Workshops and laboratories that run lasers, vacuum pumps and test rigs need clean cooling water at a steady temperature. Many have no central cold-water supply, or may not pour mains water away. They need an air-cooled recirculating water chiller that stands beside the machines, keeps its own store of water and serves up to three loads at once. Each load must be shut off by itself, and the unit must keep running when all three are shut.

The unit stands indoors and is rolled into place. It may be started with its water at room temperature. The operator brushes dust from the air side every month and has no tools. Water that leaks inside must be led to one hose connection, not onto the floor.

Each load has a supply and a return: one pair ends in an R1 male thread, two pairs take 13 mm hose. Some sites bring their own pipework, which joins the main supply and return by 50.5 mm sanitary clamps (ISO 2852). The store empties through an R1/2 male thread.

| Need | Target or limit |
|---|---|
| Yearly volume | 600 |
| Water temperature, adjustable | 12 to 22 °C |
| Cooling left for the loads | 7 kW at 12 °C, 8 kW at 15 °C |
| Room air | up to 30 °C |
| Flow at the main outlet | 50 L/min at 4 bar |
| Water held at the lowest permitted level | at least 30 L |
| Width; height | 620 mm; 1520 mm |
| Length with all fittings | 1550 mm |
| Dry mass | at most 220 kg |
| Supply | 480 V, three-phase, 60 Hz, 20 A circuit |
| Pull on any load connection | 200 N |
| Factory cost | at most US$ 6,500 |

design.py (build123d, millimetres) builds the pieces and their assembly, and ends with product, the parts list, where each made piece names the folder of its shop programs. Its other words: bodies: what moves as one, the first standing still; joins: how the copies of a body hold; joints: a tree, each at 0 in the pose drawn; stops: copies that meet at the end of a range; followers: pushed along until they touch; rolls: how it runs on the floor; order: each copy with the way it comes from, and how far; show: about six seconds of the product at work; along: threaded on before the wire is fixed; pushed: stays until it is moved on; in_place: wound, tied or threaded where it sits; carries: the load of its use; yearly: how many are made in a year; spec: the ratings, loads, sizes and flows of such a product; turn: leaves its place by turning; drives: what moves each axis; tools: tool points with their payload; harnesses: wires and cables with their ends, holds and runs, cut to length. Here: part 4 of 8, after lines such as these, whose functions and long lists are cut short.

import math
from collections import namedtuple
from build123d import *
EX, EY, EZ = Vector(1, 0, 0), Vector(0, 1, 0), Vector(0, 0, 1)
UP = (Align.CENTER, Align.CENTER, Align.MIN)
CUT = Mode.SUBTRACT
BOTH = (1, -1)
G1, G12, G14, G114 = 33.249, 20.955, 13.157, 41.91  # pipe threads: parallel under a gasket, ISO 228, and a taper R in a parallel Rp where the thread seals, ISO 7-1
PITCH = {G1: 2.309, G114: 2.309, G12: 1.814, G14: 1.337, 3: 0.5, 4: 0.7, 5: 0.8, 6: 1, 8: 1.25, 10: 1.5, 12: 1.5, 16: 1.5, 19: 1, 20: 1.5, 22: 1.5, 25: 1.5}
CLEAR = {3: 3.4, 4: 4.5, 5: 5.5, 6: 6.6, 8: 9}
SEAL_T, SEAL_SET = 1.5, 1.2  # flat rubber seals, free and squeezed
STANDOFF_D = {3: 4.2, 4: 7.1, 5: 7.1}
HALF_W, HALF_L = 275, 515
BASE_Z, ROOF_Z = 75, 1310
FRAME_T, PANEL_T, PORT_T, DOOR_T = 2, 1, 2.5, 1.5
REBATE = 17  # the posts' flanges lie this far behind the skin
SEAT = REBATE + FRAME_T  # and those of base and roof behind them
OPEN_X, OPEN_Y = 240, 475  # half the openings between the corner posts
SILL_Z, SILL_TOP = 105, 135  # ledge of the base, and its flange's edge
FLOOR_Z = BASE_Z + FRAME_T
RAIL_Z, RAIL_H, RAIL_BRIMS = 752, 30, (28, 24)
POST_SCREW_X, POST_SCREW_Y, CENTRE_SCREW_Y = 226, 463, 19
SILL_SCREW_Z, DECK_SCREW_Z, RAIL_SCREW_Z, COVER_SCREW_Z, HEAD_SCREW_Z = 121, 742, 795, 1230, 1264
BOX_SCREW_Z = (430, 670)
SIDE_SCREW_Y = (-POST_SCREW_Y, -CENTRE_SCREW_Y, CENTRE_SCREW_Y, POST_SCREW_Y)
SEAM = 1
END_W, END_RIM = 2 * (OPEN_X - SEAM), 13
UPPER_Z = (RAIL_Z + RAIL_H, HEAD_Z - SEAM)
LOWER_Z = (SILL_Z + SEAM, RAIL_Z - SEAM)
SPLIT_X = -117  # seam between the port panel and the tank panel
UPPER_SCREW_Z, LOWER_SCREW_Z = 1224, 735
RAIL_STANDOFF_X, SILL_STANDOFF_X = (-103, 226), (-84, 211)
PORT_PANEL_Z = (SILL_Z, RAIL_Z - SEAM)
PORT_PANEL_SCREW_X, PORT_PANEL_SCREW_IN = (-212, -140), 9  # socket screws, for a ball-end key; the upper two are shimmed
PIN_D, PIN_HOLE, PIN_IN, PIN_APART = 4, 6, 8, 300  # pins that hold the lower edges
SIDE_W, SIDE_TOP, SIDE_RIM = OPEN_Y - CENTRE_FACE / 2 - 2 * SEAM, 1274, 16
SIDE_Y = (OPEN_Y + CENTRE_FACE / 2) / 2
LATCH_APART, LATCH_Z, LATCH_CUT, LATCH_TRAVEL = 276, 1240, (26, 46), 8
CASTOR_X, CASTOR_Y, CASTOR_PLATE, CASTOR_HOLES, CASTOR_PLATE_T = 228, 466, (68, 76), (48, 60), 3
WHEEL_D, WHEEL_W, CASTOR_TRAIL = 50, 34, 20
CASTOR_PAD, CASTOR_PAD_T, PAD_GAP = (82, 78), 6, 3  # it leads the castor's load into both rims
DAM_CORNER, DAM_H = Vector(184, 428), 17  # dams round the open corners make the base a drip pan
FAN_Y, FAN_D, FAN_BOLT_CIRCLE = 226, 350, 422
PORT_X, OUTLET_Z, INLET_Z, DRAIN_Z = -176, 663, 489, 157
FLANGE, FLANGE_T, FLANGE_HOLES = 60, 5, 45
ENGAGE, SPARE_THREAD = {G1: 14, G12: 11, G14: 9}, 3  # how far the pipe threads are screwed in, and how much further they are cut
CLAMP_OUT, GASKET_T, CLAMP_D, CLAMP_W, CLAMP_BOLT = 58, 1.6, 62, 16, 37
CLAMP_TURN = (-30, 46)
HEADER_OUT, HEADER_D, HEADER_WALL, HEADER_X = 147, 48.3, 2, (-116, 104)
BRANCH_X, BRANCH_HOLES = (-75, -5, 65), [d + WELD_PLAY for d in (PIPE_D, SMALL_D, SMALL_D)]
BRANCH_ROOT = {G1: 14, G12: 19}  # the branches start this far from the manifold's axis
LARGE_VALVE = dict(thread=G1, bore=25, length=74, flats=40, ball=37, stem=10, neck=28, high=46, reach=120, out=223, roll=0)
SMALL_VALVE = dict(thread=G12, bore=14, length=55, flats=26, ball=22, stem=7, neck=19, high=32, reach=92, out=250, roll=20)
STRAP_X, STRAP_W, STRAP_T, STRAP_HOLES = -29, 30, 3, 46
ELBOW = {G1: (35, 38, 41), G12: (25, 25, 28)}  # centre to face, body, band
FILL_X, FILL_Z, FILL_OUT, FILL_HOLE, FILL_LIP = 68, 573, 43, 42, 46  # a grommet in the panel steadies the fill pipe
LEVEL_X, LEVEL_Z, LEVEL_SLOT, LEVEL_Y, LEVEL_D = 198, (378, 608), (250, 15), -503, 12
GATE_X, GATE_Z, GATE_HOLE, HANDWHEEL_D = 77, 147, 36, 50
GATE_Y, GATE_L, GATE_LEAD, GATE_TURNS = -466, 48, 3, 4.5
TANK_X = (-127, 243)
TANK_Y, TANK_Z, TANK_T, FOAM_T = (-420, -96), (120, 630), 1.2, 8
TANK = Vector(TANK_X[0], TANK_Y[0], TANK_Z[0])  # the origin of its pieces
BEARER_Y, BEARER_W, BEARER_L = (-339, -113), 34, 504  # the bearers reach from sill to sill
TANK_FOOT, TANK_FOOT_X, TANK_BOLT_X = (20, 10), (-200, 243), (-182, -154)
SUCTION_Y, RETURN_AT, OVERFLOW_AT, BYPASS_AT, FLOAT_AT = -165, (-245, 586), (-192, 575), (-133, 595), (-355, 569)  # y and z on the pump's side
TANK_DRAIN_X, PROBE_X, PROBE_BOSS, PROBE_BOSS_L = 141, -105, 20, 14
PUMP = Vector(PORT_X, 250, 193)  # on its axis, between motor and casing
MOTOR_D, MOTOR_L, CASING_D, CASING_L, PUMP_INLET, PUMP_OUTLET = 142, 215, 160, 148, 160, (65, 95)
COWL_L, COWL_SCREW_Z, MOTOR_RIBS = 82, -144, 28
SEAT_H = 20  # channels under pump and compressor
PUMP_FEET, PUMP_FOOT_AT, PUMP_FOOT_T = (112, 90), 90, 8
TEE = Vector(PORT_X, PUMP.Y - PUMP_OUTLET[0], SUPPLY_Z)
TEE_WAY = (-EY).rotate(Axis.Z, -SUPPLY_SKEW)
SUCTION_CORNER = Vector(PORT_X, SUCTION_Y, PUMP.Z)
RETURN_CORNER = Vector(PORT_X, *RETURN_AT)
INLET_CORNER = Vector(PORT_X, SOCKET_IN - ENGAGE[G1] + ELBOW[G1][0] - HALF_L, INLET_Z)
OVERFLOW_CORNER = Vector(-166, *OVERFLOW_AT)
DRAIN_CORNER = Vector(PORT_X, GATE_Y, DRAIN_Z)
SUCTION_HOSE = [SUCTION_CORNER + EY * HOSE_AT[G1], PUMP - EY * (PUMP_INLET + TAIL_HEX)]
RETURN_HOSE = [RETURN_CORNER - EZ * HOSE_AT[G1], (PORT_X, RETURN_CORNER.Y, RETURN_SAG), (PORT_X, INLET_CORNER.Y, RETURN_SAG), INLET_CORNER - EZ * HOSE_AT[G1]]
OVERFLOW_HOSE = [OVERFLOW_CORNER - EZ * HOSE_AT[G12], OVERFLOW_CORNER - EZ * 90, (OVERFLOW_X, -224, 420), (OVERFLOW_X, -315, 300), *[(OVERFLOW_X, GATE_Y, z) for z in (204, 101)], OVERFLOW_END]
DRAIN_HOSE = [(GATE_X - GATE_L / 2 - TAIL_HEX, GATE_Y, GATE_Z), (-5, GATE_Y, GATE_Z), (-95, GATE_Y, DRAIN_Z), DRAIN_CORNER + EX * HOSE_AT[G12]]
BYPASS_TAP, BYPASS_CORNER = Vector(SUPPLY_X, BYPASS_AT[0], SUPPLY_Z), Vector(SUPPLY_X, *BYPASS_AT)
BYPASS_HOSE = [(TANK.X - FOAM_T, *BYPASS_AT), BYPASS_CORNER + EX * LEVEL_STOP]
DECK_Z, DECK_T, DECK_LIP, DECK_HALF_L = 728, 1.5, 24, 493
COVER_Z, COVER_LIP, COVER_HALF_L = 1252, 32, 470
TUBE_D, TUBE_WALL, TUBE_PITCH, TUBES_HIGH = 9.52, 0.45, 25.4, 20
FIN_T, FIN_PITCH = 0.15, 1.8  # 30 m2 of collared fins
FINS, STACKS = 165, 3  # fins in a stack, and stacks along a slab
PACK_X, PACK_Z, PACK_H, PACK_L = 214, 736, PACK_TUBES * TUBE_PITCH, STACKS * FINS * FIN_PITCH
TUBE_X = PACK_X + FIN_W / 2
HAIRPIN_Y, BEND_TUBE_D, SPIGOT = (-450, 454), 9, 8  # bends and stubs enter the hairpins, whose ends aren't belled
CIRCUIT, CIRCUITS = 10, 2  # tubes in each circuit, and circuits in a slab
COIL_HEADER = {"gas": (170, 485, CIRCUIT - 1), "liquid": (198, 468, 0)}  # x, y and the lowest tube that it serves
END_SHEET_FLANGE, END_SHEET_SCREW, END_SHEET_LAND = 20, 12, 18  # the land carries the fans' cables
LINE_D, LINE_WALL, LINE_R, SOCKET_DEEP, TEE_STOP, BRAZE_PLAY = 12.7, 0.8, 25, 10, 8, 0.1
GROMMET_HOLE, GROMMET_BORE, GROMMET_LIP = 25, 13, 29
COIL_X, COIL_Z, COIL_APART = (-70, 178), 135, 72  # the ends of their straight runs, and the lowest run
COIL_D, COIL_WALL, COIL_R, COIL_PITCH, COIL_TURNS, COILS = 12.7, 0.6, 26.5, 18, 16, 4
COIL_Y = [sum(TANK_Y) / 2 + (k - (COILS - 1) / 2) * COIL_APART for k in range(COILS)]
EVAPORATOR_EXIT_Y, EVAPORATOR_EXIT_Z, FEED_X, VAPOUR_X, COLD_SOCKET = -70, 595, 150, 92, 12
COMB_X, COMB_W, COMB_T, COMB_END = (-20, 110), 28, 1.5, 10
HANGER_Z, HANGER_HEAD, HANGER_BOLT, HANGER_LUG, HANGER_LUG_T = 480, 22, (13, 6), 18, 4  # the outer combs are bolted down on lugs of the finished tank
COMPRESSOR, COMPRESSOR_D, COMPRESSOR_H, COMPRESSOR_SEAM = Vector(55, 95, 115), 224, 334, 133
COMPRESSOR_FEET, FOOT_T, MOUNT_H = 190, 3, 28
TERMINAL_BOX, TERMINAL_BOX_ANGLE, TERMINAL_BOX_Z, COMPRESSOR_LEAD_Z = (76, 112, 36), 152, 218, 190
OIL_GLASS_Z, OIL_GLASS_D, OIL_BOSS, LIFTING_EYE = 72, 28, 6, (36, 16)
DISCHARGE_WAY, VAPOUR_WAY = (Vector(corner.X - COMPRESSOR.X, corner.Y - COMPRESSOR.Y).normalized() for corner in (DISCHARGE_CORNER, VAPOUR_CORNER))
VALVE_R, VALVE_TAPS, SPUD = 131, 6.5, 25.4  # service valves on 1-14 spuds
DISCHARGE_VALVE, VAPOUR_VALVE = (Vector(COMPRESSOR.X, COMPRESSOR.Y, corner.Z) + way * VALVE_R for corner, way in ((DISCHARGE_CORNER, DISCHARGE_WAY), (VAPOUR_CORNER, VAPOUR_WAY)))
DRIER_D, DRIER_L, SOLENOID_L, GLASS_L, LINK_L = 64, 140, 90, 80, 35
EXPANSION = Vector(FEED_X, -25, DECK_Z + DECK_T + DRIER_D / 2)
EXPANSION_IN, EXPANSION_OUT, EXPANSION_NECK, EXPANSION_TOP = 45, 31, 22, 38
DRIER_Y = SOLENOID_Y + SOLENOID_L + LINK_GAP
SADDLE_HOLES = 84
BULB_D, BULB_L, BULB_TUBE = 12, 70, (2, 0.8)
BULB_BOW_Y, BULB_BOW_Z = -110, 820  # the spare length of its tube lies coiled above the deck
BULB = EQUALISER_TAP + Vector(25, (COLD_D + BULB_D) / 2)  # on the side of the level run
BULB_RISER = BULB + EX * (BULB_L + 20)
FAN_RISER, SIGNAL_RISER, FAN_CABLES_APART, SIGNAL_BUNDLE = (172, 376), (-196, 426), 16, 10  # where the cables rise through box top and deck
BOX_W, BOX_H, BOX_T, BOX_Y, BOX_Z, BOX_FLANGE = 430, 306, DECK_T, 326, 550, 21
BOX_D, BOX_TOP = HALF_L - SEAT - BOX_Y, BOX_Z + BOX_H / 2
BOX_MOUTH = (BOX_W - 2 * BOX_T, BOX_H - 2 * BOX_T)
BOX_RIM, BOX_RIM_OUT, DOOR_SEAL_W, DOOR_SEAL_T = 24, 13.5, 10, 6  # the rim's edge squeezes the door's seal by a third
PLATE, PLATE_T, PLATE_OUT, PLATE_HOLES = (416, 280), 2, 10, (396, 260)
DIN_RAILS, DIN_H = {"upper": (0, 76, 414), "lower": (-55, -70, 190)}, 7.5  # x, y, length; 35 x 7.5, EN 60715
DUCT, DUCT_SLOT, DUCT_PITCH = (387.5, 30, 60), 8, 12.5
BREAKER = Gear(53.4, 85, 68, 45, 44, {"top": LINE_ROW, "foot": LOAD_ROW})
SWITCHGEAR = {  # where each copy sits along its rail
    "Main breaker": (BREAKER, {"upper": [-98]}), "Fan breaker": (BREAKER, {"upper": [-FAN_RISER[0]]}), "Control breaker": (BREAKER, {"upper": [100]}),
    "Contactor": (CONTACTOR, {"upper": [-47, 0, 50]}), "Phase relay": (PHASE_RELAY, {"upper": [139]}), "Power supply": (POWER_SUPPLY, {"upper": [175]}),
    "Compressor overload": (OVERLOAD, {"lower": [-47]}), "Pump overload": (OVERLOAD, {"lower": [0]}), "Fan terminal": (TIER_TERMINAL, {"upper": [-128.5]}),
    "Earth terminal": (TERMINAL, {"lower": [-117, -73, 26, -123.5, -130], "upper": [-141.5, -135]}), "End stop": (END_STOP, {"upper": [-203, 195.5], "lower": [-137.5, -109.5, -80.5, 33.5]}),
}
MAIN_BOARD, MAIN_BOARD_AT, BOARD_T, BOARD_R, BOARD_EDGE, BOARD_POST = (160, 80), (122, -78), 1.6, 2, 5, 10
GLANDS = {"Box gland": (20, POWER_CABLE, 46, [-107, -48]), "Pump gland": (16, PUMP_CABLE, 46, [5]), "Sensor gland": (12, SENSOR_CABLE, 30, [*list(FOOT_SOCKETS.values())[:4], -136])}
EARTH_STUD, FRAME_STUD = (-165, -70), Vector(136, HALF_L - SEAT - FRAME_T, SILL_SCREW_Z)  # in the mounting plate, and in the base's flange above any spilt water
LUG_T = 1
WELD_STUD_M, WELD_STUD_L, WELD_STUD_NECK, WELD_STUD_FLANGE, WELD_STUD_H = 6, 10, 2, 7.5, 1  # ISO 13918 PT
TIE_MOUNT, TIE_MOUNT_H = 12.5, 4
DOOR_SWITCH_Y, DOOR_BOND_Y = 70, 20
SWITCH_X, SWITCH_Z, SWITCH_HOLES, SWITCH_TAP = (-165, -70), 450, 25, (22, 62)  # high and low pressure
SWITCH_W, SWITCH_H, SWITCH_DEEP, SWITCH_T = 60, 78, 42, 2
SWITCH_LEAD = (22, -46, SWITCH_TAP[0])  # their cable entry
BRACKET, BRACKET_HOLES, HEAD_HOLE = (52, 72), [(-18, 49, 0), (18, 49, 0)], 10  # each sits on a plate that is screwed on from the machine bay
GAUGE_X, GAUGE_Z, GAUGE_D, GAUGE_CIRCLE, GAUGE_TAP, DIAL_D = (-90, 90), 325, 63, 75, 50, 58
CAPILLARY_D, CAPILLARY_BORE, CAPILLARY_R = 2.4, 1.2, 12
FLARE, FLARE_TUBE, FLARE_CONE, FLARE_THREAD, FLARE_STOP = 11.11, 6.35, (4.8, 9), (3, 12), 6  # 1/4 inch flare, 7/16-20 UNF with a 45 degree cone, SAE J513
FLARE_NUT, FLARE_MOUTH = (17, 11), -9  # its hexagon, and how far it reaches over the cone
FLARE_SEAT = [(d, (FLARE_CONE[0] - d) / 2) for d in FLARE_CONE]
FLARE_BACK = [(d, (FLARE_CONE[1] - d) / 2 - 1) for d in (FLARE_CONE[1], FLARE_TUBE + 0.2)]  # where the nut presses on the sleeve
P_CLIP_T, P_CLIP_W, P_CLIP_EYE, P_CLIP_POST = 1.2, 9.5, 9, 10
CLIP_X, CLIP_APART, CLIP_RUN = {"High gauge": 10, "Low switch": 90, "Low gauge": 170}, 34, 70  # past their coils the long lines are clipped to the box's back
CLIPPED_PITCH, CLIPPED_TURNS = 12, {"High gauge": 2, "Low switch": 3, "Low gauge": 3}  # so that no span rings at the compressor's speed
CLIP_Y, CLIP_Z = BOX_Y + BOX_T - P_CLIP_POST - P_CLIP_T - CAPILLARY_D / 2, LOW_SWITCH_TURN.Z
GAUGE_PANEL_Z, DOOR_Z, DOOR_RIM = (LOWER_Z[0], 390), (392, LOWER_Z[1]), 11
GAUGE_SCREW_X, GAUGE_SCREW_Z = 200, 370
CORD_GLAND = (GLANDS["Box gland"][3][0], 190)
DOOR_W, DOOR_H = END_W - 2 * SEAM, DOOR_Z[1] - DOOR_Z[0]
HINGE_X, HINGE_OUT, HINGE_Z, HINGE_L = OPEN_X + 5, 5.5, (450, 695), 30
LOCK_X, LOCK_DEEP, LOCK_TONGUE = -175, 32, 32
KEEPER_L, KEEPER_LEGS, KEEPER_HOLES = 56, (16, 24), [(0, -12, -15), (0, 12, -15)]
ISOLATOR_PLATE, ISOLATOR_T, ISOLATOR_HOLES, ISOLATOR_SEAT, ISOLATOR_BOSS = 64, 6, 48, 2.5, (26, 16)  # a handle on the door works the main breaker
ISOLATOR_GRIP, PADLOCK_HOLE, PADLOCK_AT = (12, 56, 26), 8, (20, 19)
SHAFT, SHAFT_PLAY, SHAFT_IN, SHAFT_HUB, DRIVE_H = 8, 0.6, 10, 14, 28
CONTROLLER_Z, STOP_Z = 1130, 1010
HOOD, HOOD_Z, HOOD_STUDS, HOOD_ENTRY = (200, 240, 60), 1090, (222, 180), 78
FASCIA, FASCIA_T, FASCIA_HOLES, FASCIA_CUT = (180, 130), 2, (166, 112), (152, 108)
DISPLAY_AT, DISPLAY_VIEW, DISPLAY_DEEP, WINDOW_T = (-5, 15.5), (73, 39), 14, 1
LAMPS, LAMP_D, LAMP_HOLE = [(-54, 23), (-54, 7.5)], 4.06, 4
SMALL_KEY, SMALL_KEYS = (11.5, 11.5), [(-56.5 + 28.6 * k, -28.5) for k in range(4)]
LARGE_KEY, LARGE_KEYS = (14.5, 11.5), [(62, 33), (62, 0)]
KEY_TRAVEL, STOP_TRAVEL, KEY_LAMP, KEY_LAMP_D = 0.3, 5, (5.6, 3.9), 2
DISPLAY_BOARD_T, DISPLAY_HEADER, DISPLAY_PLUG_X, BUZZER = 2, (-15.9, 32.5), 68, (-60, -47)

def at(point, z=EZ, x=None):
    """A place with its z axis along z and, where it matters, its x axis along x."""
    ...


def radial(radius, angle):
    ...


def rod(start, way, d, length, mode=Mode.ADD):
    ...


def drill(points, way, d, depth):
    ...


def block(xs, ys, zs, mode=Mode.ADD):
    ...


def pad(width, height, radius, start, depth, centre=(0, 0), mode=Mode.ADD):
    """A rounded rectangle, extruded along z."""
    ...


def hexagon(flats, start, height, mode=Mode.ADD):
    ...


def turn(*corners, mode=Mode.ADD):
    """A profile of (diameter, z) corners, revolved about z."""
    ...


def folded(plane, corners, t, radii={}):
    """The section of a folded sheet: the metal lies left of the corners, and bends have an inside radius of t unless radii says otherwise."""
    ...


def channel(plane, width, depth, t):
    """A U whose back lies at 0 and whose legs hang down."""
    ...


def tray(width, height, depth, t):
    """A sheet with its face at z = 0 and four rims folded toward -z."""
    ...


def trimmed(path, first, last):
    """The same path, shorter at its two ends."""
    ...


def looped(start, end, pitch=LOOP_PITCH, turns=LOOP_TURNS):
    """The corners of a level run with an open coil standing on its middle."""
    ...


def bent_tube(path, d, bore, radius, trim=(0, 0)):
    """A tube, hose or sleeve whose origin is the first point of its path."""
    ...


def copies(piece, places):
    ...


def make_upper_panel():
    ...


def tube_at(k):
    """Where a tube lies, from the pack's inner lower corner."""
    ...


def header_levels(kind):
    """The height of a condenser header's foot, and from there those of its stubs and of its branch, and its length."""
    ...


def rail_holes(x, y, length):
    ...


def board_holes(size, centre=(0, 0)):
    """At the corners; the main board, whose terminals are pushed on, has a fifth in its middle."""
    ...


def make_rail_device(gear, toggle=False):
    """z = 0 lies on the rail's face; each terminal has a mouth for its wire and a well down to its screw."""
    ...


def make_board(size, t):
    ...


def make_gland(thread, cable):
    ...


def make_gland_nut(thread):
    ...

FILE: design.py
def make_tie_mount():
    """The cable lies along x, and its tie passes under the bridge."""
    with BuildPart() as mount:
        pad(TIE_MOUNT, TIE_MOUNT, 1, 0, 1.5)
        pad(8, 6, 0.5, 0, TIE_MOUNT_H)
        block((-2, 2), (-3, 3), (1.5, TIE_MOUNT_H - 1), CUT)
    return mount.part


def make_weld_stud():
    pitch = PITCH[WELD_STUD_M]
    with BuildPart() as stud:
        Cylinder(WELD_STUD_FLANGE / 2, WELD_STUD_H, align=UP)
        chamfer(stud.edges().group_by(Axis.Z)[-1], 0.25 * WELD_STUD_H)
        Cylinder(WELD_STUD_M / 2 - 0.33 * pitch, WELD_STUD_NECK, align=UP)  # plain neck, where the rolled thread runs out
        rod((0, 0, WELD_STUD_NECK), EZ, WELD_STUD_M, WELD_STUD_L - WELD_STUD_NECK)
        chamfer(stud.edges().group_by(Axis.Z)[-1], 0.6 * pitch)
    return stud.part


def make_door_switch():
    """x = 0 lies on the box's side and z = 0 at its mouth; the plunger is drawn pressed in by the door."""
    with BuildPart() as switch:
        block((0, 27), (-12, 12), (-48, -12))
        rod((21, 0, -12), EZ, 7, SEAT - DOOR_T + 12)
        drill([(0, 0, -20), (0, 0, -40)], EX, 4, 8)
    return switch.part


def make_flare_stub():
    """The pieces of a flare joint count z from the tip of its cone, toward the capillary."""
    nose, length = FLARE_THREAD
    with BuildPart() as stub:
        turn(*FLARE_SEAT, (FLARE_CONE[1], -nose), (FLARE, -nose), (FLARE, -length), (FLARE_CONE[0], -length))
    return stub.part


def make_flare_sleeve():
    end, socket = FLARE_STOP + SOCKET_DEEP, CAPILLARY_D + BRAZE_PLAY
    with BuildPart() as sleeve:
        turn(*FLARE_SEAT, *FLARE_BACK, (FLARE_TUBE, 1), (FLARE_TUBE, end), (socket, end), (socket, FLARE_STOP), (CAPILLARY_BORE, FLARE_STOP))
    return sleeve.part


def make_flare_nut():
    (flats, high), neck = FLARE_NUT, FLARE_BACK[1][0]
    with BuildPart() as nut:
        hexagon(flats, FLARE_MOUTH, high)
        turn((0, FLARE_MOUTH + high), (flats - 1, FLARE_MOUTH + high), (10, FLARE_STOP), (0, FLARE_STOP))
        turn((0, FLARE_MOUTH), (FLARE, FLARE_MOUTH), (FLARE, FLARE_BACK[0][1]), *FLARE_BACK, (neck, FLARE_STOP), (0, FLARE_STOP), mode=CUT)
    return nut.part


def make_pressure_switch():
    """z = 0 on its back, y up: a folded frame with the bellows and its flare stub below, and the springs for range and differential under their screws."""
    (out, down), top = SWITCH_TAP, SWITCH_H / 2
    with BuildPart() as switch:
        extrude(folded(Plane.YZ, [(-top, SWITCH_DEEP), (-top, 0), (top, 0), (top, SWITCH_DEEP)], SWITCH_T), SWITCH_W / 2, both=True)
        block((-20, 20), (-5, 5), (0, 9))
        rod((0, -top, out), -EY, 26, 11)
        add(at((0, -down, out), -EY) * make_flare_stub())
        for x, d in ((-14, 16), (14, 10)):
            rod((x, top - SWITCH_T, out), -EY, d, top + 5)
            rod((x, top, out), EY, 8, 5)
        block((-24, 24), (0, top - SWITCH_T), (SWITCH_DEEP - 4, SWITCH_DEEP - 3))  # scale plate
        rod((0, 0, 0), EZ, 7, SWITCH_DEEP)  # the cover's post
        drill([(0, 0, SWITCH_DEEP)], -EZ, 3, 8)
        rod(SWITCH_LEAD, EY, 14, -top - SWITCH_LEAD[1])
        drill([(side * SWITCH_HOLES / 2, 0, 0) for side in BOTH], EZ, 4, 8)
    return switch.part


def make_switch_contacts():
    with BuildPart() as contacts:
        pad(SWITCH_W, 30, 2, 2 * SWITCH_T, SWITCH_DEEP - 2 * SWITCH_T, (0, SWITCH_T + 15 - SWITCH_H / 2))
    return contacts.part


def make_switch_cover():
    with BuildPart() as cover:
        extrude(channel(Plane.XZ.shift_origin((0, 0, SWITCH_DEEP + SWITCH_T)), SWITCH_W + 2 * SWITCH_T, SWITCH_DEEP, SWITCH_T), SWITCH_H / 2, both=True)
        Box(SWITCH_W, SWITCH_H, SWITCH_DEEP, align=UP, mode=CUT)
        drill([(0, 0, SWITCH_DEEP)], EZ, CLEAR[3], SWITCH_T)
    return cover.part


def make_switch_bracket():
    """In the switch's axes."""
    with BuildPart() as bracket:
        pad(*BRACKET, 4, -FRAME_T, FRAME_T, (0, BRACKET[1] / 2 - 14))
        drill([*BRACKET_HOLES, *[(side * SWITCH_HOLES / 2, 0, 0) for side in BOTH]], -EZ, CLEAR[4], FRAME_T)
    return bracket.part


def make_p_clip():
    """About its screw, with the capillary along x below it."""
    high = 2 * P_CLIP_T
    with BuildPart() as clip:
        block((-P_CLIP_W / 2, P_CLIP_W / 2), (-P_CLIP_EYE, 5), (0, high))
        for d, mode in ((CAPILLARY_D + high, Mode.ADD), (CAPILLARY_D, CUT)):
            rod((-P_CLIP_W / 2, -P_CLIP_EYE, P_CLIP_T + CAPILLARY_D / 2), EX, d, P_CLIP_W, mode)
        Hole(CLEAR[4] / 2)
    return clip.part


def make_capillary(path):
    return bent_tube(path, CAPILLARY_D, CAPILLARY_BORE, CAPILLARY_R)


# ---------------------------------------------------------------- control end

def make_gauge_panel():
    middle = sum(GAUGE_PANEL_Z) / 2
    with BuildPart() as panel:
        tray(END_W, GAUGE_PANEL_Z[1] - GAUGE_PANEL_Z[0], END_RIM, PANEL_T)
        with BuildSketch(), Locations((0, -middle)):
            with Locations(*[(side * x, z) for side in BOTH for x, z in ((GAUGE_SCREW_X, SILL_SCREW_Z), (POST_SCREW_X, GAUGE_SCREW_Z))]):
                Circle(CLEAR[5] / 2)
            with Locations(*[(x, GAUGE_Z) for x in GAUGE_X]):
                Circle(GAUGE_D / 2 + 0.5)
                with PolarLocations(GAUGE_CIRCLE / 2, 3, 90):
                    Circle(1.1)
            with Locations(CORD_GLAND):
                Circle(25.3 / 2)
        extrude(amount=PANEL_T, dir=-EZ, mode=CUT)
    return panel.part


def make_gauge_case():
    with BuildPart() as case:
        turn((0, -28), (GAUGE_D, -28), (GAUGE_D, 0), (85, 0), (85, 1.5), (67, 1.5), (65, 6), (DIAL_D, 6), (DIAL_D, -1), (0, -1))
        drill([radial(GAUGE_CIRCLE / 2, 90 + 120 * k) for k in range(3)], EZ, CLEAR[3], 2)
        pad(14, 14, 1, FLARE_THREAD[1] - GAUGE_TAP, 12)  # a square for the spanner
        add(at(EZ * -GAUGE_TAP, -EZ) * make_flare_stub())
    return case.part


def make_gauge_dial():
    with BuildPart() as dial:
        rod((0, 0, -1), EZ, DIAL_D, 2)
        with Locations((0, 0, 1)), PolarLocations(24, 10, -45, 300):
            Box(5, 0.8, 0.6, mode=CUT)
        pad(1.6, 28, 0.7, 1, 1, (0, 7))
        rod((0, 0, 1), EZ, 6, 1.5)
    return dial.part


def make_door():
    with BuildPart() as door:
        tray(DOOR_W, DOOR_H, DOOR_RIM, DOOR_T)
        drill([(LOCK_X, BOX_Z - sum(DOOR_Z) / 2, 0)], -EZ, 19.3, DOOR_T)
        with Locations((-ISOLATOR.position.X, ISOLATOR.position.Z - sum(DOOR_Z) / 2)):
            Hole(ISOLATOR_BOSS[0] / 2 + 1)
            with GridLocations(ISOLATOR_HOLES, ISOLATOR_HOLES, 2, 2):
                Hole(3.3 / 2)
    return door.part


def make_door_seal():
    """Drawn before the shut door squeezes it."""
    with BuildPart() as seal:
        pad(*[size - BOX_T + DOOR_SEAL_W for size in BOX_MOUTH], 6, 0, DOOR_SEAL_T)
        pad(*[size - BOX_T - DOOR_SEAL_W for size in BOX_MOUTH], 2, 0, DOOR_SEAL_T, mode=CUT)
    return seal.part


def make_hinge_half(side):
    """Weld-on hinge about y: the lower half (-1) stands on the post, the upper on the door."""
    with BuildPart() as half:
        rod((0, 0, 0), side * EY, 10, HINGE_L)
        with BuildSketch(Plane.XZ):
            Polygon(*[(-side * x, z) for x, z in ((2, -3), (7, -HINGE_OUT), (16, -HINGE_OUT), (16, -2.5), (2, 1))][::-side], align=None)
        extrude(amount=HINGE_L, dir=side * EY)
        drill([(0, 0, 0)], side * EY, 5.1 if side > 0 else 5, HINGE_L)
    return half.part


def make_hinge_pin():
    with BuildPart() as pin:
        turn((0, 3 - HINGE_L), (4, 3 - HINGE_L), (5, 5 - HINGE_L), (5, HINGE_L + 0.3), (10, HINGE_L + 0.3), (7, HINGE_L + 3), (0, HINGE_L + 3))
    return pin.part


def make_lock_body():
    with BuildPart() as body:
        turn((12.1, 4), (24, 4), (28, 0), (19, 0), (19, 0.1 - LOCK_DEEP), (12.1, 0.1 - LOCK_DEEP))
    return body.part


def make_lock_tongue():
    """Its edges are ramps, which draw the door onto its seal."""
    with BuildPart() as tongue:
        pad(LOCK_TONGUE + 12, 24, 8, -LOCK_DEEP - 4, 4, ((12 - LOCK_TONGUE) / 2, 0))
        bearing = tongue.faces().sort_by(Axis.Z)[-1]
        chamfer(bearing.edges(), 5, 3, reference=bearing)
        rod((0, 0, 4), -EZ, 12, LOCK_DEEP + 4)
        block((-1, 1), (-4, 4), (0, 4), CUT)
    return tongue.part

def make_isolator_drive():
    """Snaps over the main breaker's nose, whose face lies at z = 0; the gear that throws the toggle is left out"""
    with BuildPart() as drive:
        pad(BREAKER.wide, BREAKER.nose + 8, 2, -10, DRIVE_H + 10)
        block((-BREAKER.wide, BREAKER.wide), (-BREAKER.nose / 2, BREAKER.nose / 2), (-10, 0), CUT)
        pad(BREAKER.wide - 6, 30, 2, 0, 11, mode=CUT)
        turn((0, 14), (SHAFT_HUB + 4, 14), (SHAFT_HUB + 4, 20), (SHAFT_HUB, 20), (SHAFT_HUB, DRIVE_H), (0, DRIVE_H), mode=CUT)
    return drive.part


def make_isolator_shaft():
    """A square bar on the drive's hub; its point finds the handle as the door shuts."""
    tip, hub = HALF_L - ISOLATOR_BOSS[1] + SHAFT_IN - ISOLATOR_DRIVE.position.Y, SHAFT_HUB - 0.2
    with BuildPart() as shaft:
        turn((0, 14.1), (hub + 4, 14.1), (hub + 4, 19.9), (hub, 19.9), (hub, DRIVE_H + 6), (0, DRIVE_H + 6))
        block((-SHAFT / 2, SHAFT / 2), (-SHAFT / 2, SHAFT / 2), (DRIVE_H, tip))
        chamfer(shaft.edges().group_by(Axis.Z)[-1], 3)
    return shaft.part


def make_isolator_plate():
    """With a lug that stops the handle at off and takes a padlock."""
    (boss, deep), (wide, long, high) = ISOLATOR_BOSS, ISOLATOR_GRIP
    with BuildPart() as plate:
        pad(ISOLATOR_PLATE, ISOLATOR_PLATE, 4, 0, ISOLATOR_T)
        rod((0, 0, 0), -EZ, boss, deep - 3)
        with Locations((0, 0, ISOLATOR_T)), GridLocations(ISOLATOR_HOLES, ISOLATOR_HOLES, 2, 2):
            CounterBoreHole(CLEAR[4] / 2, 4.5, ISOLATOR_T - ISOLATOR_SEAT)
        Hole(9.1)
        block((-long / 2, -wide), (-wide / 2 - 4, -wide / 2), (0, high + 2))
        drill([(-PADLOCK_AT[0], 0, PADLOCK_AT[1])], -EY, PADLOCK_HOLE, wide)
    return plate.part


def make_isolator_handle():
    """Drawn on; it lets go of the shaft, and so of the door, only at off."""
    deep, (wide, long, high), face = ISOLATOR_BOSS[1], ISOLATOR_GRIP, ISOLATOR_T + 0.1
    with BuildPart() as handle:
        pad(wide, long, 3, face, high)
        fillet(handle.edges().group_by(Axis.Z)[-1], 2)
        turn((0, -deep), (22, -deep), (22, 2.9 - deep), (18, 2.9 - deep), (18, face), (24, face), (24, face + 4), (0, face + 4))
        block(*[(-SHAFT / 2 - SHAFT_PLAY, SHAFT / 2 + SHAFT_PLAY)] * 2, (-deep, SHAFT_IN + 3 - deep), CUT)
        turn((0, -deep), (17, -deep), (SHAFT, 4.5 - deep), (0, 4.5 - deep), mode=CUT)  # a funnel leads the shaft in
        drill([(-wide, *PADLOCK_AT)], EX, PADLOCK_HOLE, 2 * wide)
    return handle.part


def make_control_panel():
    with BuildPart() as panel:
        add(make_upper_panel())
        with BuildSketch(), Locations((0, -sum(UPPER_Z) / 2)):
            with Locations((0, CONTROLLER_Z)):
                RectangleRounded(*FASCIA_CUT, 3)
                with GridLocations(*FASCIA_HOLES, 2, 2):
                    Circle(STANDOFF_D[3] / 2)
            with Locations((BUZZER[0], CONTROLLER_Z - FASCIA[1] / 2 - 7)), GridLocations(5, 5, 5, 2):  # for the buzzer
                Circle(1.5)
            with Locations((0, STOP_Z)):
                Circle(22.3 / 2)
            with Locations((0, HOOD_Z)), GridLocations(*HOOD_STUDS, 2, 2):
                Circle(2)
        extrude(amount=PANEL_T, dir=-EZ, mode=CUT)
    return panel.part


def make_controller_hood():
    """Keeps the condenser's air off the controller; z = 0 lies on the back of the panel."""
    wide, high, deep = HOOD
    side = [(wide / 2, -deep), (wide / 2, -PANEL_T), (wide / 2 + 19, -PANEL_T)]
    with BuildPart() as hood:
        extrude(folded(Plane.XZ, [*[(-x, z) for x, z in reversed(side)], *side], PANEL_T), high / 2 - 2 * PANEL_T, both=True)
        extrude(folded(Plane.YZ, [(-high / 2, -PANEL_T), (-high / 2, -deep), (high / 2, -deep), (high / 2, -PANEL_T)], PANEL_T), wide / 2 - 2 * PANEL_T, both=True)
        drill([hole.position for hole in GridLocations(*HOOD_STUDS, 2, 2)], -EZ, CLEAR[4] + 0.5, PANEL_T)
        drill([(HOOD_ENTRY, -high / 2, -deep / 2)], EY, GROMMET_HOLE, PANEL_T)
    return hood.part


def make_fascia():
    with BuildPart() as fascia:
        with BuildSketch():
            RectangleRounded(*FASCIA, 5)
            with Locations(DISPLAY_AT):
                RectangleRounded(*DISPLAY_VIEW, 1, mode=CUT)
            with Locations(*LAMPS):
                Circle(LAMP_HOLE / 2, mode=CUT)
            for (wide, high), places in ((SMALL_KEY, SMALL_KEYS), (LARGE_KEY, LARGE_KEYS)):
                with Locations(*places):
                    RectangleRounded(wide + 0.8, high + 0.8, 2.4, mode=CUT)
            with GridLocations(*FASCIA_HOLES, 2, 2):
                Circle(CLEAR[3] / 2, mode=CUT)
        extrude(amount=FASCIA_T)
    return fascia.part


def make_display_window():
    with BuildPart() as window:
        pad(DISPLAY_VIEW[0] + 8, DISPLAY_VIEW[1] + 8, 2, -WINDOW_T, WINDOW_T)
    return window.part


def make_display():
    """128 x 64 module on its pin header and four spacers; z = 0 lies on the display board."""
    with BuildPart() as display:
        with GridLocations(88, 65, 2, 2):
            Cylinder(2.4, 3.5, align=UP)
        with Locations(DISPLAY_HEADER):
            Box(20 * 2.54, 2.54, 3.5, align=UP)
        pad(93, 70, 1, 3.5, 1.6)
        pad(83, 50, 1, 5.1, 7.6)
    return display.part


def make_key_switch():
    with BuildPart() as switch:
        pad(6.2, 6.2, 0.3, 0, 4)
        turn((0, 1), (4.8, 1), (4.8, 2.5 + KEY_TRAVEL), (3.6, 2.5 + KEY_TRAVEL), (3.6, 4), (0, 4), mode=CUT)
    return switch.part


def make_key(size, lit=False):
    """A lit key has a window over its lamp."""
    with BuildPart() as key:
        turn((0, 1 + KEY_TRAVEL), (4.6, 1 + KEY_TRAVEL), (4.6, 2.5 + KEY_TRAVEL), (3.5, 2.5 + KEY_TRAVEL), (3.5, 11), (0, 11))
        pad(*size, 2, 11, DISPLAY_DEEP + FASCIA_T + 1.2 - 11)
        fillet(key.edges().group_by(Axis.Z)[-1], 0.6)
        if lit:
            with Locations(KEY_LAMP):
                Hole(KEY_LAMP_D / 2)
    return key.part


def make_stop_body():
    with BuildPart() as body:
        turn((0, -22), (22, -22), (22, 0), (30, 0), (30, 9), (12.1, 9), (12.1, -2), (16.2, -2), (16.2, -5 - STOP_TRAVEL), (0, -5 - STOP_TRAVEL))
    return body.part


def make_stop_button():
    with BuildPart() as button:
        turn((0, -5), (16, -5), (16, -2), (12, -2), (12, 15), (40, 17), (40, 27), (0, 27))
        fillet(button.edges().filter_by(GeomType.CIRCLE).group_by(Axis.Z)[-1], 6)
    return button.part


def make_stop_contacts():
    """Ring nut and contact block, behind the panel."""
    with BuildPart() as contacts:
        rod((0, 0, -PANEL_T), -EZ, 29, 10)
        pad(30, 40, 2, -46, 36)
        drill([(0, 0, 0)], -EZ, 22, 23)
    return contacts.part


# ---------------------------------------------------------------- the pieces that these shapes give

def make_main_board():
    return make_board(MAIN_BOARD, BOARD_T)


def make_high_switch_capillary():
    return make_capillary(HIGH_SWITCH_LINE)


def make_high_gauge_capillary():
    return make_capillary(HIGH_GAUGE_LINE)


def make_low_switch_capillary():
    return make_capillary(LOW_SWITCH_LINE)


def make_low_gauge_capillary():
    return make_capillary(LOW_GAUGE_LINE)


def make_display_board():
    return make_board(DISPLAY_BOARD, DISPLAY_BOARD_T)


# ---------------------------------------------------------------- places of the copies

PORT_END, CONTROL_END = Location(), Rot(0, 0, 180)
ENDS = (PORT_END, CONTROL_END)


def port_face(x, z, out=0):
    """A place on the port end, out from the skin, with z outward and y up."""
    return at((x, -HALF_L - out, z), -EY, EX)


def control_face(x, z, out=0):
    """The same on the control end; x counts to the right as seen from there."""
    return CONTROL_END * port_face(x, z, out)


FLIP = Rot(0, 180, 0)
CASTORS = [at((x * CASTOR_X, y * CASTOR_Y, BASE_Z), EZ, y * EY) for y in (-1, 1) for x in BOTH]
WHEELS = [castor * Location((-CASTOR_TRAIL, 0, WHEEL_D / 2 - BASE_Z), (90, 0, 0)) for castor in CASTORS]
CASTOR_BOLTS = [castor * hole * Pos(0, 0, -CASTOR_PLATE_T) * FLIP for castor in CASTORS for hole in GridLocations(*CASTOR_HOLES, 2, 2)]
DAMS, PADS = ([end * Pos(0, 0, FLOOR_Z + high / 2) * hand * Pos(DAM_CORNER) for end in ENDS for hand in (Location(), FLIP)] for high in (DAM_H, CASTOR_PAD_T))
SIDE_PANELS = [end * at((HALF_W, y, (SIDE_TOP + SILL_Z) / 2), EX, EY) for end in ENDS for y in (-SIDE_Y, SIDE_Y)]
LATCHES = [panel * Pos(side * LATCH_APART / 2, LATCH_Z - panel.position.Z) for panel in SIDE_PANELS for side in BOTH]
SILL_PINS = [end * Pos(HALF_W - PIN_IN, y + side * PIN_APART / 2, SILL_Z - FRAME_T) for end in ENDS for y in (-SIDE_Y, SIDE_Y) for side in BOTH]
RAIL_PINS = [end * Pos(side * PIN_APART / 2, PIN_IN - HALF_L, RAIL_Z + RAIL_H - FRAME_T) for end in ENDS for side in BOTH]
TANK_PANEL = port_face((OPEN_X + SPLIT_X - SEAM / 2) / 2, sum(LOWER_Z) / 2)
PORT_PANEL = port_face((SPLIT_X - OPEN_X + SEAM / 2) / 2, sum(PORT_PANEL_Z) / 2)
PORT_PANEL_SCREWS = [at((x, PORT_PANEL_SCREW_IN - HALF_L, z + side * PORT_T), side * EZ) for z, side in zip(PORT_PANEL_Z, BOTH) for x in PORT_PANEL_SCREW_X]
RAIL_STANDOFFS = [port_face(x, LOWER_SCREW_Z, -REBATE) for x in RAIL_STANDOFF_X]
POST_STANDOFFS = [face(side * POST_SCREW_X, z, -SEAT) for face, z in ((port_face, UPPER_SCREW_Z), (control_face, UPPER_SCREW_Z), (control_face, GAUGE_SCREW_Z)) for side in BOTH]
SILL_STANDOFFS = [face(x, SILL_SCREW_Z, -SEAT - FRAME_T) for face, xs in ((port_face, SILL_STANDOFF_X), (control_face, (GAUGE_SCREW_X, -GAUGE_SCREW_X))) for x in xs]
PANEL_SCREWS = [place * Pos(0, 0, depth) for places, depth in ((RAIL_STANDOFFS, REBATE), (POST_STANDOFFS, SEAT), (SILL_STANDOFFS, SEAT + FRAME_T)) for place in places]


def side_screws(z):
    return [end * at((HALF_W - REBATE, y, z), EX) for end in ENDS for y in SIDE_SCREW_Y]


def end_screws(z, depth=REBATE):
    return [end * port_face(side * POST_SCREW_X, z, -depth) for end in ENDS for side in BOTH]


SILL_SCREWS = side_screws(SILL_SCREW_Z) + end_screws(SILL_SCREW_Z)
HEAD_SCREWS = side_screws(HEAD_SCREW_Z) + end_screws(HEAD_SCREW_Z)
RAIL_SCREWS = end_screws(RAIL_SCREW_Z, REBATE - FRAME_T)
DECK_SCREWS = side_screws(DECK_SCREW_Z) + side_screws(COVER_SCREW_Z)
BOX_SCREWS = [place for z in BOX_SCREW_Z for place in end_screws(z)[2:]]
FRAME_SCREWS = SILL_SCREWS + HEAD_SCREWS + RAIL_SCREWS + DECK_SCREWS + BOX_SCREWS
FANS = [Pos(0, side * FAN_Y, ROOF_Z) for side in BOTH]
FAN_BOLTS = [radial(FAN_BOLT_CIRCLE / 2, 45 + 90 * k) + EY * (side * FAN_Y) for side in BOTH for k in range(4)]
FAN_FEET = [Pos(bolt + EZ * ROOF_Z) for bolt in FAN_BOLTS]


def raised(places, height):
    return [place * Pos(0, 0, height) for place in places]


def behind(screws, grip):
    """The places of the nuts for screws that pass through this much metal."""
    return [place * FLIP for place in raised(screws, -grip)]


SILL_NUTS, HEAD_NUTS, RAIL_NUTS = (behind(screws, 2 * FRAME_T) for screws in (SILL_SCREWS, HEAD_SCREWS, RAIL_SCREWS))
PORT_PANEL_NUTS = behind(PORT_PANEL_SCREWS[:2], PORT_T + FRAME_T) + behind(PORT_PANEL_SCREWS[2:], PORT_T + SEAM + FRAME_T)
PORTS = [port_face(PORT_X, z) for z in (OUTLET_Z, INLET_Z)]
DRAIN_PORT = port_face(PORT_X, DRAIN_Z)
FLANGE_SCREWS = [port * hole for port in (*PORTS, DRAIN_PORT) for hole in GridLocations(FLANGE_HOLES, FLANGE_HOLES, 2, 2)]
CLAMPS = [port * Pos(0, 0, CLAMP_OUT) * Rot(0, 0, angle) for port, angle in zip(PORTS, CLAMP_TURN)]
CLAMP_NUTS = [clamp * at((-CLAMP_BOLT, 10.5, 0), EY, EX) for clamp in CLAMPS]
LARGE_VALVES = [port_face(BRANCH_X[0], z, LARGE_VALVE["out"]) for z in (OUTLET_Z, INLET_Z)]
SMALL_VALVES = [port_face(x, z, SMALL_VALVE["out"]) * Rot(0, 0, -SMALL_VALVE["roll"]) for z in (OUTLET_Z, INLET_Z) for x in BRANCH_X[1:]]
STRAP = port_face(STRAP_X, (OUTLET_Z + INLET_Z) / 2, HEADER_OUT)
STRAP_SCREWS = [STRAP * Pos(0, side * STRAP_HOLES / 2, STRAP_T) for side in BOTH]
FILL_ELBOW = at((FILL_X, -HALF_L - FILL_OUT, FILL_Z), EZ, EY)
GATE = at((GATE_X, GATE_Y, GATE_Z), -EY, EX)
LEVEL_ELBOWS = [at((LEVEL_X, LEVEL_Y, z), way, EY) for z, way in zip(LEVEL_Z, (EZ, -EZ))]


def along_manifolds(x):
    return [at((x, -HALF_L - HEADER_OUT, z), EX, -EY) for z in (OUTLET_Z, INLET_Z)]


def branches(valve, places):
    return raised(places, HEADER_OUT + BRANCH_ROOT[valve["thread"]] - valve["out"])

TANK_MIDDLE = Vector(sum(TANK_X) / 2, sum(TANK_Y) / 2)
LID = Pos(TANK_MIDDLE + EZ * (TANK_Z[1] + TANK_T))
TANK_BOLTS = [Pos(x, y, TANK.Z) for y in BEARER_Y for x in TANK_BOLT_X]
PUMP_AT = at(PUMP, -EY, EX)
COWL_SCREWS = [PUMP_AT * at((side * (MOTOR_D / 2 - 0.5), 0, COWL_SCREW_Z), side * EX) for side in BOTH]
PUMP_SEAT = Pos(PUMP.X, PUMP.Y + PUMP_FOOT_AT, FLOOR_Z + SEAT_H)
PUMP_HOLES = [PUMP_SEAT * hole for hole in GridLocations(*PUMP_FEET, 2, 2)]
TEE_AT, UNION = at(TEE, EZ, TEE_WAY), at(TEE, TEE_WAY, EZ)
LARGE_ELBOWS = [at(SUCTION_CORNER, EY, EX), at(RETURN_CORNER, -EZ, EX), at(INLET_CORNER, -EZ, -EY)]
SMALL_ELBOWS = [at(OVERFLOW_CORNER, -EZ, EX), at(DRAIN_CORNER, EX, -EY), at((TANK_DRAIN_X, GATE_Y, GATE_Z), -EX, EY)]
LARGE_TAILS = raised(LARGE_ELBOWS, ELBOW[G1][0]) + raised([PUMP_AT], PUMP_INLET)
SMALL_TAILS = raised(SMALL_ELBOWS[:2], ELBOW[G12][0]) + [at((GATE_X - GATE_L / 2, GATE_Y, GATE_Z), -EX)]
TANK_NIPPLE, RETURN_NIPPLE = (at(corner + EX * (ELBOW[G1][0] - ENGAGE[G1]), EX, EZ) for corner in (SUCTION_CORNER, RETURN_CORNER))
BYPASS_ELBOW = at(BYPASS_CORNER, EX, -EZ)
SMALL_NIPPLES = [elbow * at(way * (ELBOW[G12][0] - ENGAGE[G12]), way) for elbow, way in ((SMALL_ELBOWS[0], EX), (SMALL_ELBOWS[2], EX), (SMALL_ELBOWS[2], EZ))]
FLOAT = at((TANK_X[0] + TANK_T + SEAL_SET, *FLOAT_AT), -EX, -EY)
PROBE = at((PROBE_X, TANK_Y[1] - 3, PUMP.Z), EY)
PROBE_SEAT = PROBE * Pos(0, 0, PROBE_BOSS_L + SEAL_SET)
COMBS = [Pos(x, COIL_Y[0] + (k - 0.5) * COIL_APART) for k in range(COILS + 1) for x in COMB_X]
HANGER_LUGS = [at((x + HANGER_BOLT[0], TANK_MIDDLE.Y + side * (COILS * COIL_APART / 2 + HANGER_BOLT[1]), HANGER_Z), EZ, side * EX) for side in (-1, 1) for x in COMB_X]
HEADER_EXITS = [at((x, TANK_Y[1], EVAPORATOR_EXIT_Z), EY, EX) for x in (FEED_X, VAPOUR_X)]


def hose_clips(*paths, back=14):
    """A clip a little way back from each end of each hose."""
    return [at(trimmed(way, back, 0)[0], Vector(way[1]) - Vector(way[0])) for path in paths for way in (path, path[::-1])]


LARGE_CLIPS, SMALL_CLIPS, BYPASS_CLIPS = hose_clips(SUCTION_HOSE, RETURN_HOSE), hose_clips(OVERFLOW_HOSE, DRAIN_HOSE, back=10), hose_clips(BYPASS_HOSE, back=10)
SMALL_CLIPS[1] *= Rot(0, 0, 180)  # this one keeps the overflow hose in its eye, screw upward

PACKS = [end * at((PACK_X, PACK_L / 2 - j * FINS * FIN_PITCH, PACK_Z + k * PACK_H), -EY, EX) for end in ENDS for k in (0, 1) for j in range(STACKS)]


def tube_end(side, k, y=HAIRPIN_Y[1] - SPIGOT):
    return Vector(side * TUBE_X, y, PACK_Z + tube_at(k)[1])


STARTS = range(0, TUBES_HIGH, CIRCUIT)
HAIRPINS = [at(tube_end(side, k, HAIRPIN_Y[1]), EX, EZ) for side in BOTH for k in range(0, TUBES_HIGH, 2)]
RETURN_BENDS = [at(tube_end(side, k + j), -EX, EZ) for side in BOTH for k in STARTS for j in range(1, CIRCUIT - 1, 2)]
STUBS = {kind: [at(tube_end(side, first + k), side * EZ, side * EX) for side in BOTH for k in STARTS] for kind, (_, _, first) in COIL_HEADER.items()}
COIL_HEADERS = {kind: [at((side * x, y, header_levels(kind)[0]), EZ, side * EX) for side in BOTH] for kind, (x, y, _) in COIL_HEADER.items()}
HEADER_CAPS = [headers[k] * end for k in (0, 1) for kind, headers in COIL_HEADERS.items() for end in (FLIP, Pos(0, 0, header_levels(kind)[-1]))]
END_SHEETS = [pack * end for pack in PACKS[::2 * STACKS] for end in (Pos(0, 0, PACK_L), Pos(0, 2 * PACK_H) * Rot(180, 0, 0))]
COIL_SCREWS = [at((side * TUBE_X, hand * (PACK_L / 2 + END_SHEET_SCREW), z), way) for z, way in ((DECK_Z, -EZ), (COVER_Z, EZ)) for side in BOTH for hand in BOTH]
SADDLE_SCREWS = [Pos(FEED_X + side * SADDLE_HOLES / 2, DRIER_Y + DRIER_L / 2, DECK_Z + DECK_T + 1) for side in BOTH]
COIL_SEAL_H = PACK_Z - DECK_Z - DECK_T
COMPRESSOR_LEAD = radial(COMPRESSOR_D / 2 + 50, TERMINAL_BOX_ANGLE) + EZ * COMPRESSOR_LEAD_Z  # where its cable leaves the terminal box
TERMINAL_BOX_AT = at(COMPRESSOR + EZ * TERMINAL_BOX_Z, radial(1, TERMINAL_BOX_ANGLE), radial(1, TERMINAL_BOX_ANGLE + 90))
OIL_GLASS_AT = at(COMPRESSOR + Vector(COMPRESSOR_D / 2 + OIL_BOSS, 0, OIL_GLASS_Z), EX)
BULB_AT = at(BULB, EX, -EZ)
BULB_BOW = [Vector(x, y, BULB_BOW_Z) for x, y in ((EXPANSION.X, EXPANSION.Y), (EXPANSION.X, BULB_BOW_Y), (BULB_RISER.X, BULB_BOW_Y), (BULB_RISER.X, BULB_RISER.Y))]
BULB_LINE = [EXPANSION + EZ * EXPANSION_TOP, *looped(*BULB_BOW[:2], pitch=4), *BULB_BOW[2:], BULB_RISER, BULB + EX * BULB_L]
COMPRESSOR_HOLES = [Pos(COMPRESSOR.X + x * COMPRESSOR_FEET / 2, COMPRESSOR.Y + y * COMPRESSOR_FEET / 2, FLOOR_Z + SEAT_H) for y in BOTH for x in BOTH]
FOOT_SEATS, MOUNT_SEATS = TANK_BOLTS + raised(PUMP_HOLES, PUMP_FOOT_T), raised(COMPRESSOR_HOLES, MOUNT_H + 2)
WELD_NUTS = behind(raised(TANK_BOLTS, -TANK_FOOT[1]) + PUMP_HOLES + COMPRESSOR_HOLES, FRAME_T)
DISCHARGE_VALVE_AT, VAPOUR_VALVE_AT = (at(valve, way, EZ.cross(way)) for valve, way in ((DISCHARGE_VALVE, DISCHARGE_WAY), (VAPOUR_VALVE, VAPOUR_WAY)))


def in_liquid_line(y):
    return at((FEED_X, y, EXPANSION.Z), EY, -EX)


def out_of_tee(tee):
    return [at(tee + side * TEE_STOP * EX, side * EX) for side in BOTH]

BOX = at((0, BOX_Y, BOX_Z), EY, -EX)
GEAR = BOX * Pos(0, 0, PLATE_OUT + PLATE_T)  # the face of the gear plate
PLATE_POSTS = [BOX * hole for hole in GridLocations(*PLATE_HOLES, 2, 2)]
BOARD_POSTS = [GEAR * Pos(x, y, -PLATE_T) for x, y, _ in board_holes(MAIN_BOARD, MAIN_BOARD_AT)]
ENTRIES = {name: [BOX * at((x, -BOX_H / 2, out), -EY) for x in xs] for name, (_, _, out, xs) in GLANDS.items()}
SWITCHES = [at((x, BOX_Y - FRAME_T, SWITCH_Z), -EY, EX) for x in SWITCH_X]
BRACKET_SCREWS = [switch * Pos(hole) for switch in SWITCHES for hole in BRACKET_HOLES]
CLIP_POSTS = [at((x + side * CLIP_APART / 2, BOX_Y + BOX_T, CLIP_Z + P_CLIP_EYE), -EY, EX) for x in CLIP_X.values() for side in BOTH]
DOOR_SWITCH = BOX * Pos(BOX_T - BOX_W / 2, DOOR_SWITCH_Y, BOX_D)
KEEPER = BOX * Pos(BOX_T - BOX_W / 2, 0, BOX_D + SEAT - LOCK_DEEP + 0.1)
KEEPER_SCREWS = [KEEPER * at(Vector(hole) - EX * BOX_T, -EX) for hole in KEEPER_HOLES]
SWITCH_SCREWS = [switch * Pos(side * SWITCH_HOLES / 2, 0, -FRAME_T) * FLIP for switch in SWITCHES for side in BOTH] + [DOOR_SWITCH * at((-BOX_T, 0, z), -EX) for z in (-20, -40)]
DIN_HOLES = [GEAR * Pos(hole) for rail in (*DIN_RAILS.values(), (0, 0, DUCT[0])) for hole in rail_holes(*rail)]
DIN_SCREWS = raised(DIN_HOLES[:4], 1) + raised(DIN_HOLES[4:], 1.5)
GAUGES = [control_face(-x, GAUGE_Z) for x in GAUGE_X]
GAUGE_SCREWS = [gauge * Pos(radial(GAUGE_CIRCLE / 2, 90 + 120 * k) + EZ * 1.5) for gauge in GAUGES for k in range(3)]
HINGES = [control_face(HINGE_X, z, HINGE_OUT) for z in HINGE_Z]
LOCK, STOP, CONTROLLER, HOOD_AT = control_face(LOCK_X, BOX_Z), control_face(0, STOP_Z), control_face(0, CONTROLLER_Z), control_face(0, HOOD_Z, -PANEL_T)
FASCIA_POSTS = [CONTROLLER * hole for hole in GridLocations(*FASCIA_HOLES, 2, 2)]
HOOD_POSTS = [HOOD_AT * hole * FLIP for hole in GridLocations(*HOOD_STUDS, 2, 2)]
KEYS = [CONTROLLER * Pos(x, y, -DISPLAY_DEEP) for x, y in SMALL_KEYS + LARGE_KEYS]
DISPLAY_BOARD = tuple(size + 2 * BOARD_EDGE for size in FASCIA_HOLES)
BONDING_STUDS = [BOX * at((-185, BOX_T - BOX_H / 2, 70), EY), BOX * at((BOX_W / 2 - BOX_T, DOOR_BOND_Y, BOX_D - 30), -EX), control_face(170, BOX_Z + DOOR_BOND_Y, -DOOR_T) * FLIP]
EARTH_STUDS = [GEAR * Pos(*EARTH_STUD), at(FRAME_STUD, -EY)]
EARTH_LUGS = raised([EARTH_STUDS[0], *raised(BONDING_STUDS, WELD_STUD_H), EARTH_STUDS[1]], LUG_T)  # their upper faces
FLOAT_WAY_X, PROBE_WAY_X = sum(SWITCH_X) / 2, -85
TIE_MOUNTS = [  # the cable that each holds, and what it is stuck on; its z points away from that, and its x along the cable
    *[("probe", f"Compressor bearer-{k}", at((PROBE_WAY_X, hole.position.Y, hole.position.Z), EZ, EY)) for k, hole in enumerate(COMPRESSOR_HOLES[::2], 1)],
    ("probe", "Pump motor-1", PUMP_SEAT * at((PUMP_FEET[0] / 2 + 5, 0, PUMP_FOOT_T), EZ, EY)),
    *[("float", "Box wrapper-1", at((FLOAT_WAY_X, BOX_Y, z), -EY, -EZ)) for z in (525, 407)],
    *[("fans", "Coil cover-1", at((PACK_X - 4, y, COVER_Z - 9.5), -EX, EY)) for y in (80, 215, 350)],
    *[("fans", "End sheet-2", at((PACK_X - END_SHEET_LAND + TIE_MOUNT / 2 + 1, PACK_L / 2, z), -EY, -EZ)) for z in (1165, 1050, 935, 820)],
    *[("signals", "Box wrapper-1", at((BOX_T - BOX_W / 2, SIGNAL_RISER[1], z), EX, EZ)) for z in (540, 630)],
    *[("solenoid", "Deck-1", at((x, y, DECK_Z + DECK_T), EZ, way)) for x, y, way in ((-165, 325, radial(1, -65)), (-100, 220, radial(1, -45)), (8, 175, EX))],
]


def rail_seats(name):
    """Where the copies of this device stand on the mounting plate."""
    return [Vector(x, DIN_RAILS[rail][1], DIN_H) for rail, xs in SWITCHGEAR[name][1].items() for x in xs]


def on_rails(name, toggle=False):
    return copies(make_rail_device(SWITCHGEAR[name][0], toggle), [GEAR * Pos(seat) for seat in rail_seats(name)])


def glands(name):
    return copies(make_gland(*GLANDS[name][:2]), ENTRIES[name])


def gland_nuts(name):
    return copies(make_gland_nut(GLANDS[name][0]), [entry * FLIP for entry in raised(ENTRIES[name], -BOX_T)])


def tap_corners(valve, side, height):
    """Up out of one of a service valve's taps."""
    tap = (valve * Pos(side * VALVE_TAPS, 16, 0)).position
    return [tap, (tap.X, tap.Y, height)]

def clipped(name, start, low):
    """A capillary's corners: through its coil to the box, along the box through its clips, and down."""
    first, last = (Vector(CLIP_X[name] + side * CLIP_RUN / 2, CLIP_Y, CLIP_Z) for side in BOTH)
    return [*looped(first, start, CLIPPED_PITCH, CLIPPED_TURNS[name])[::-1], last, (last.X, CLIP_Y, low)]
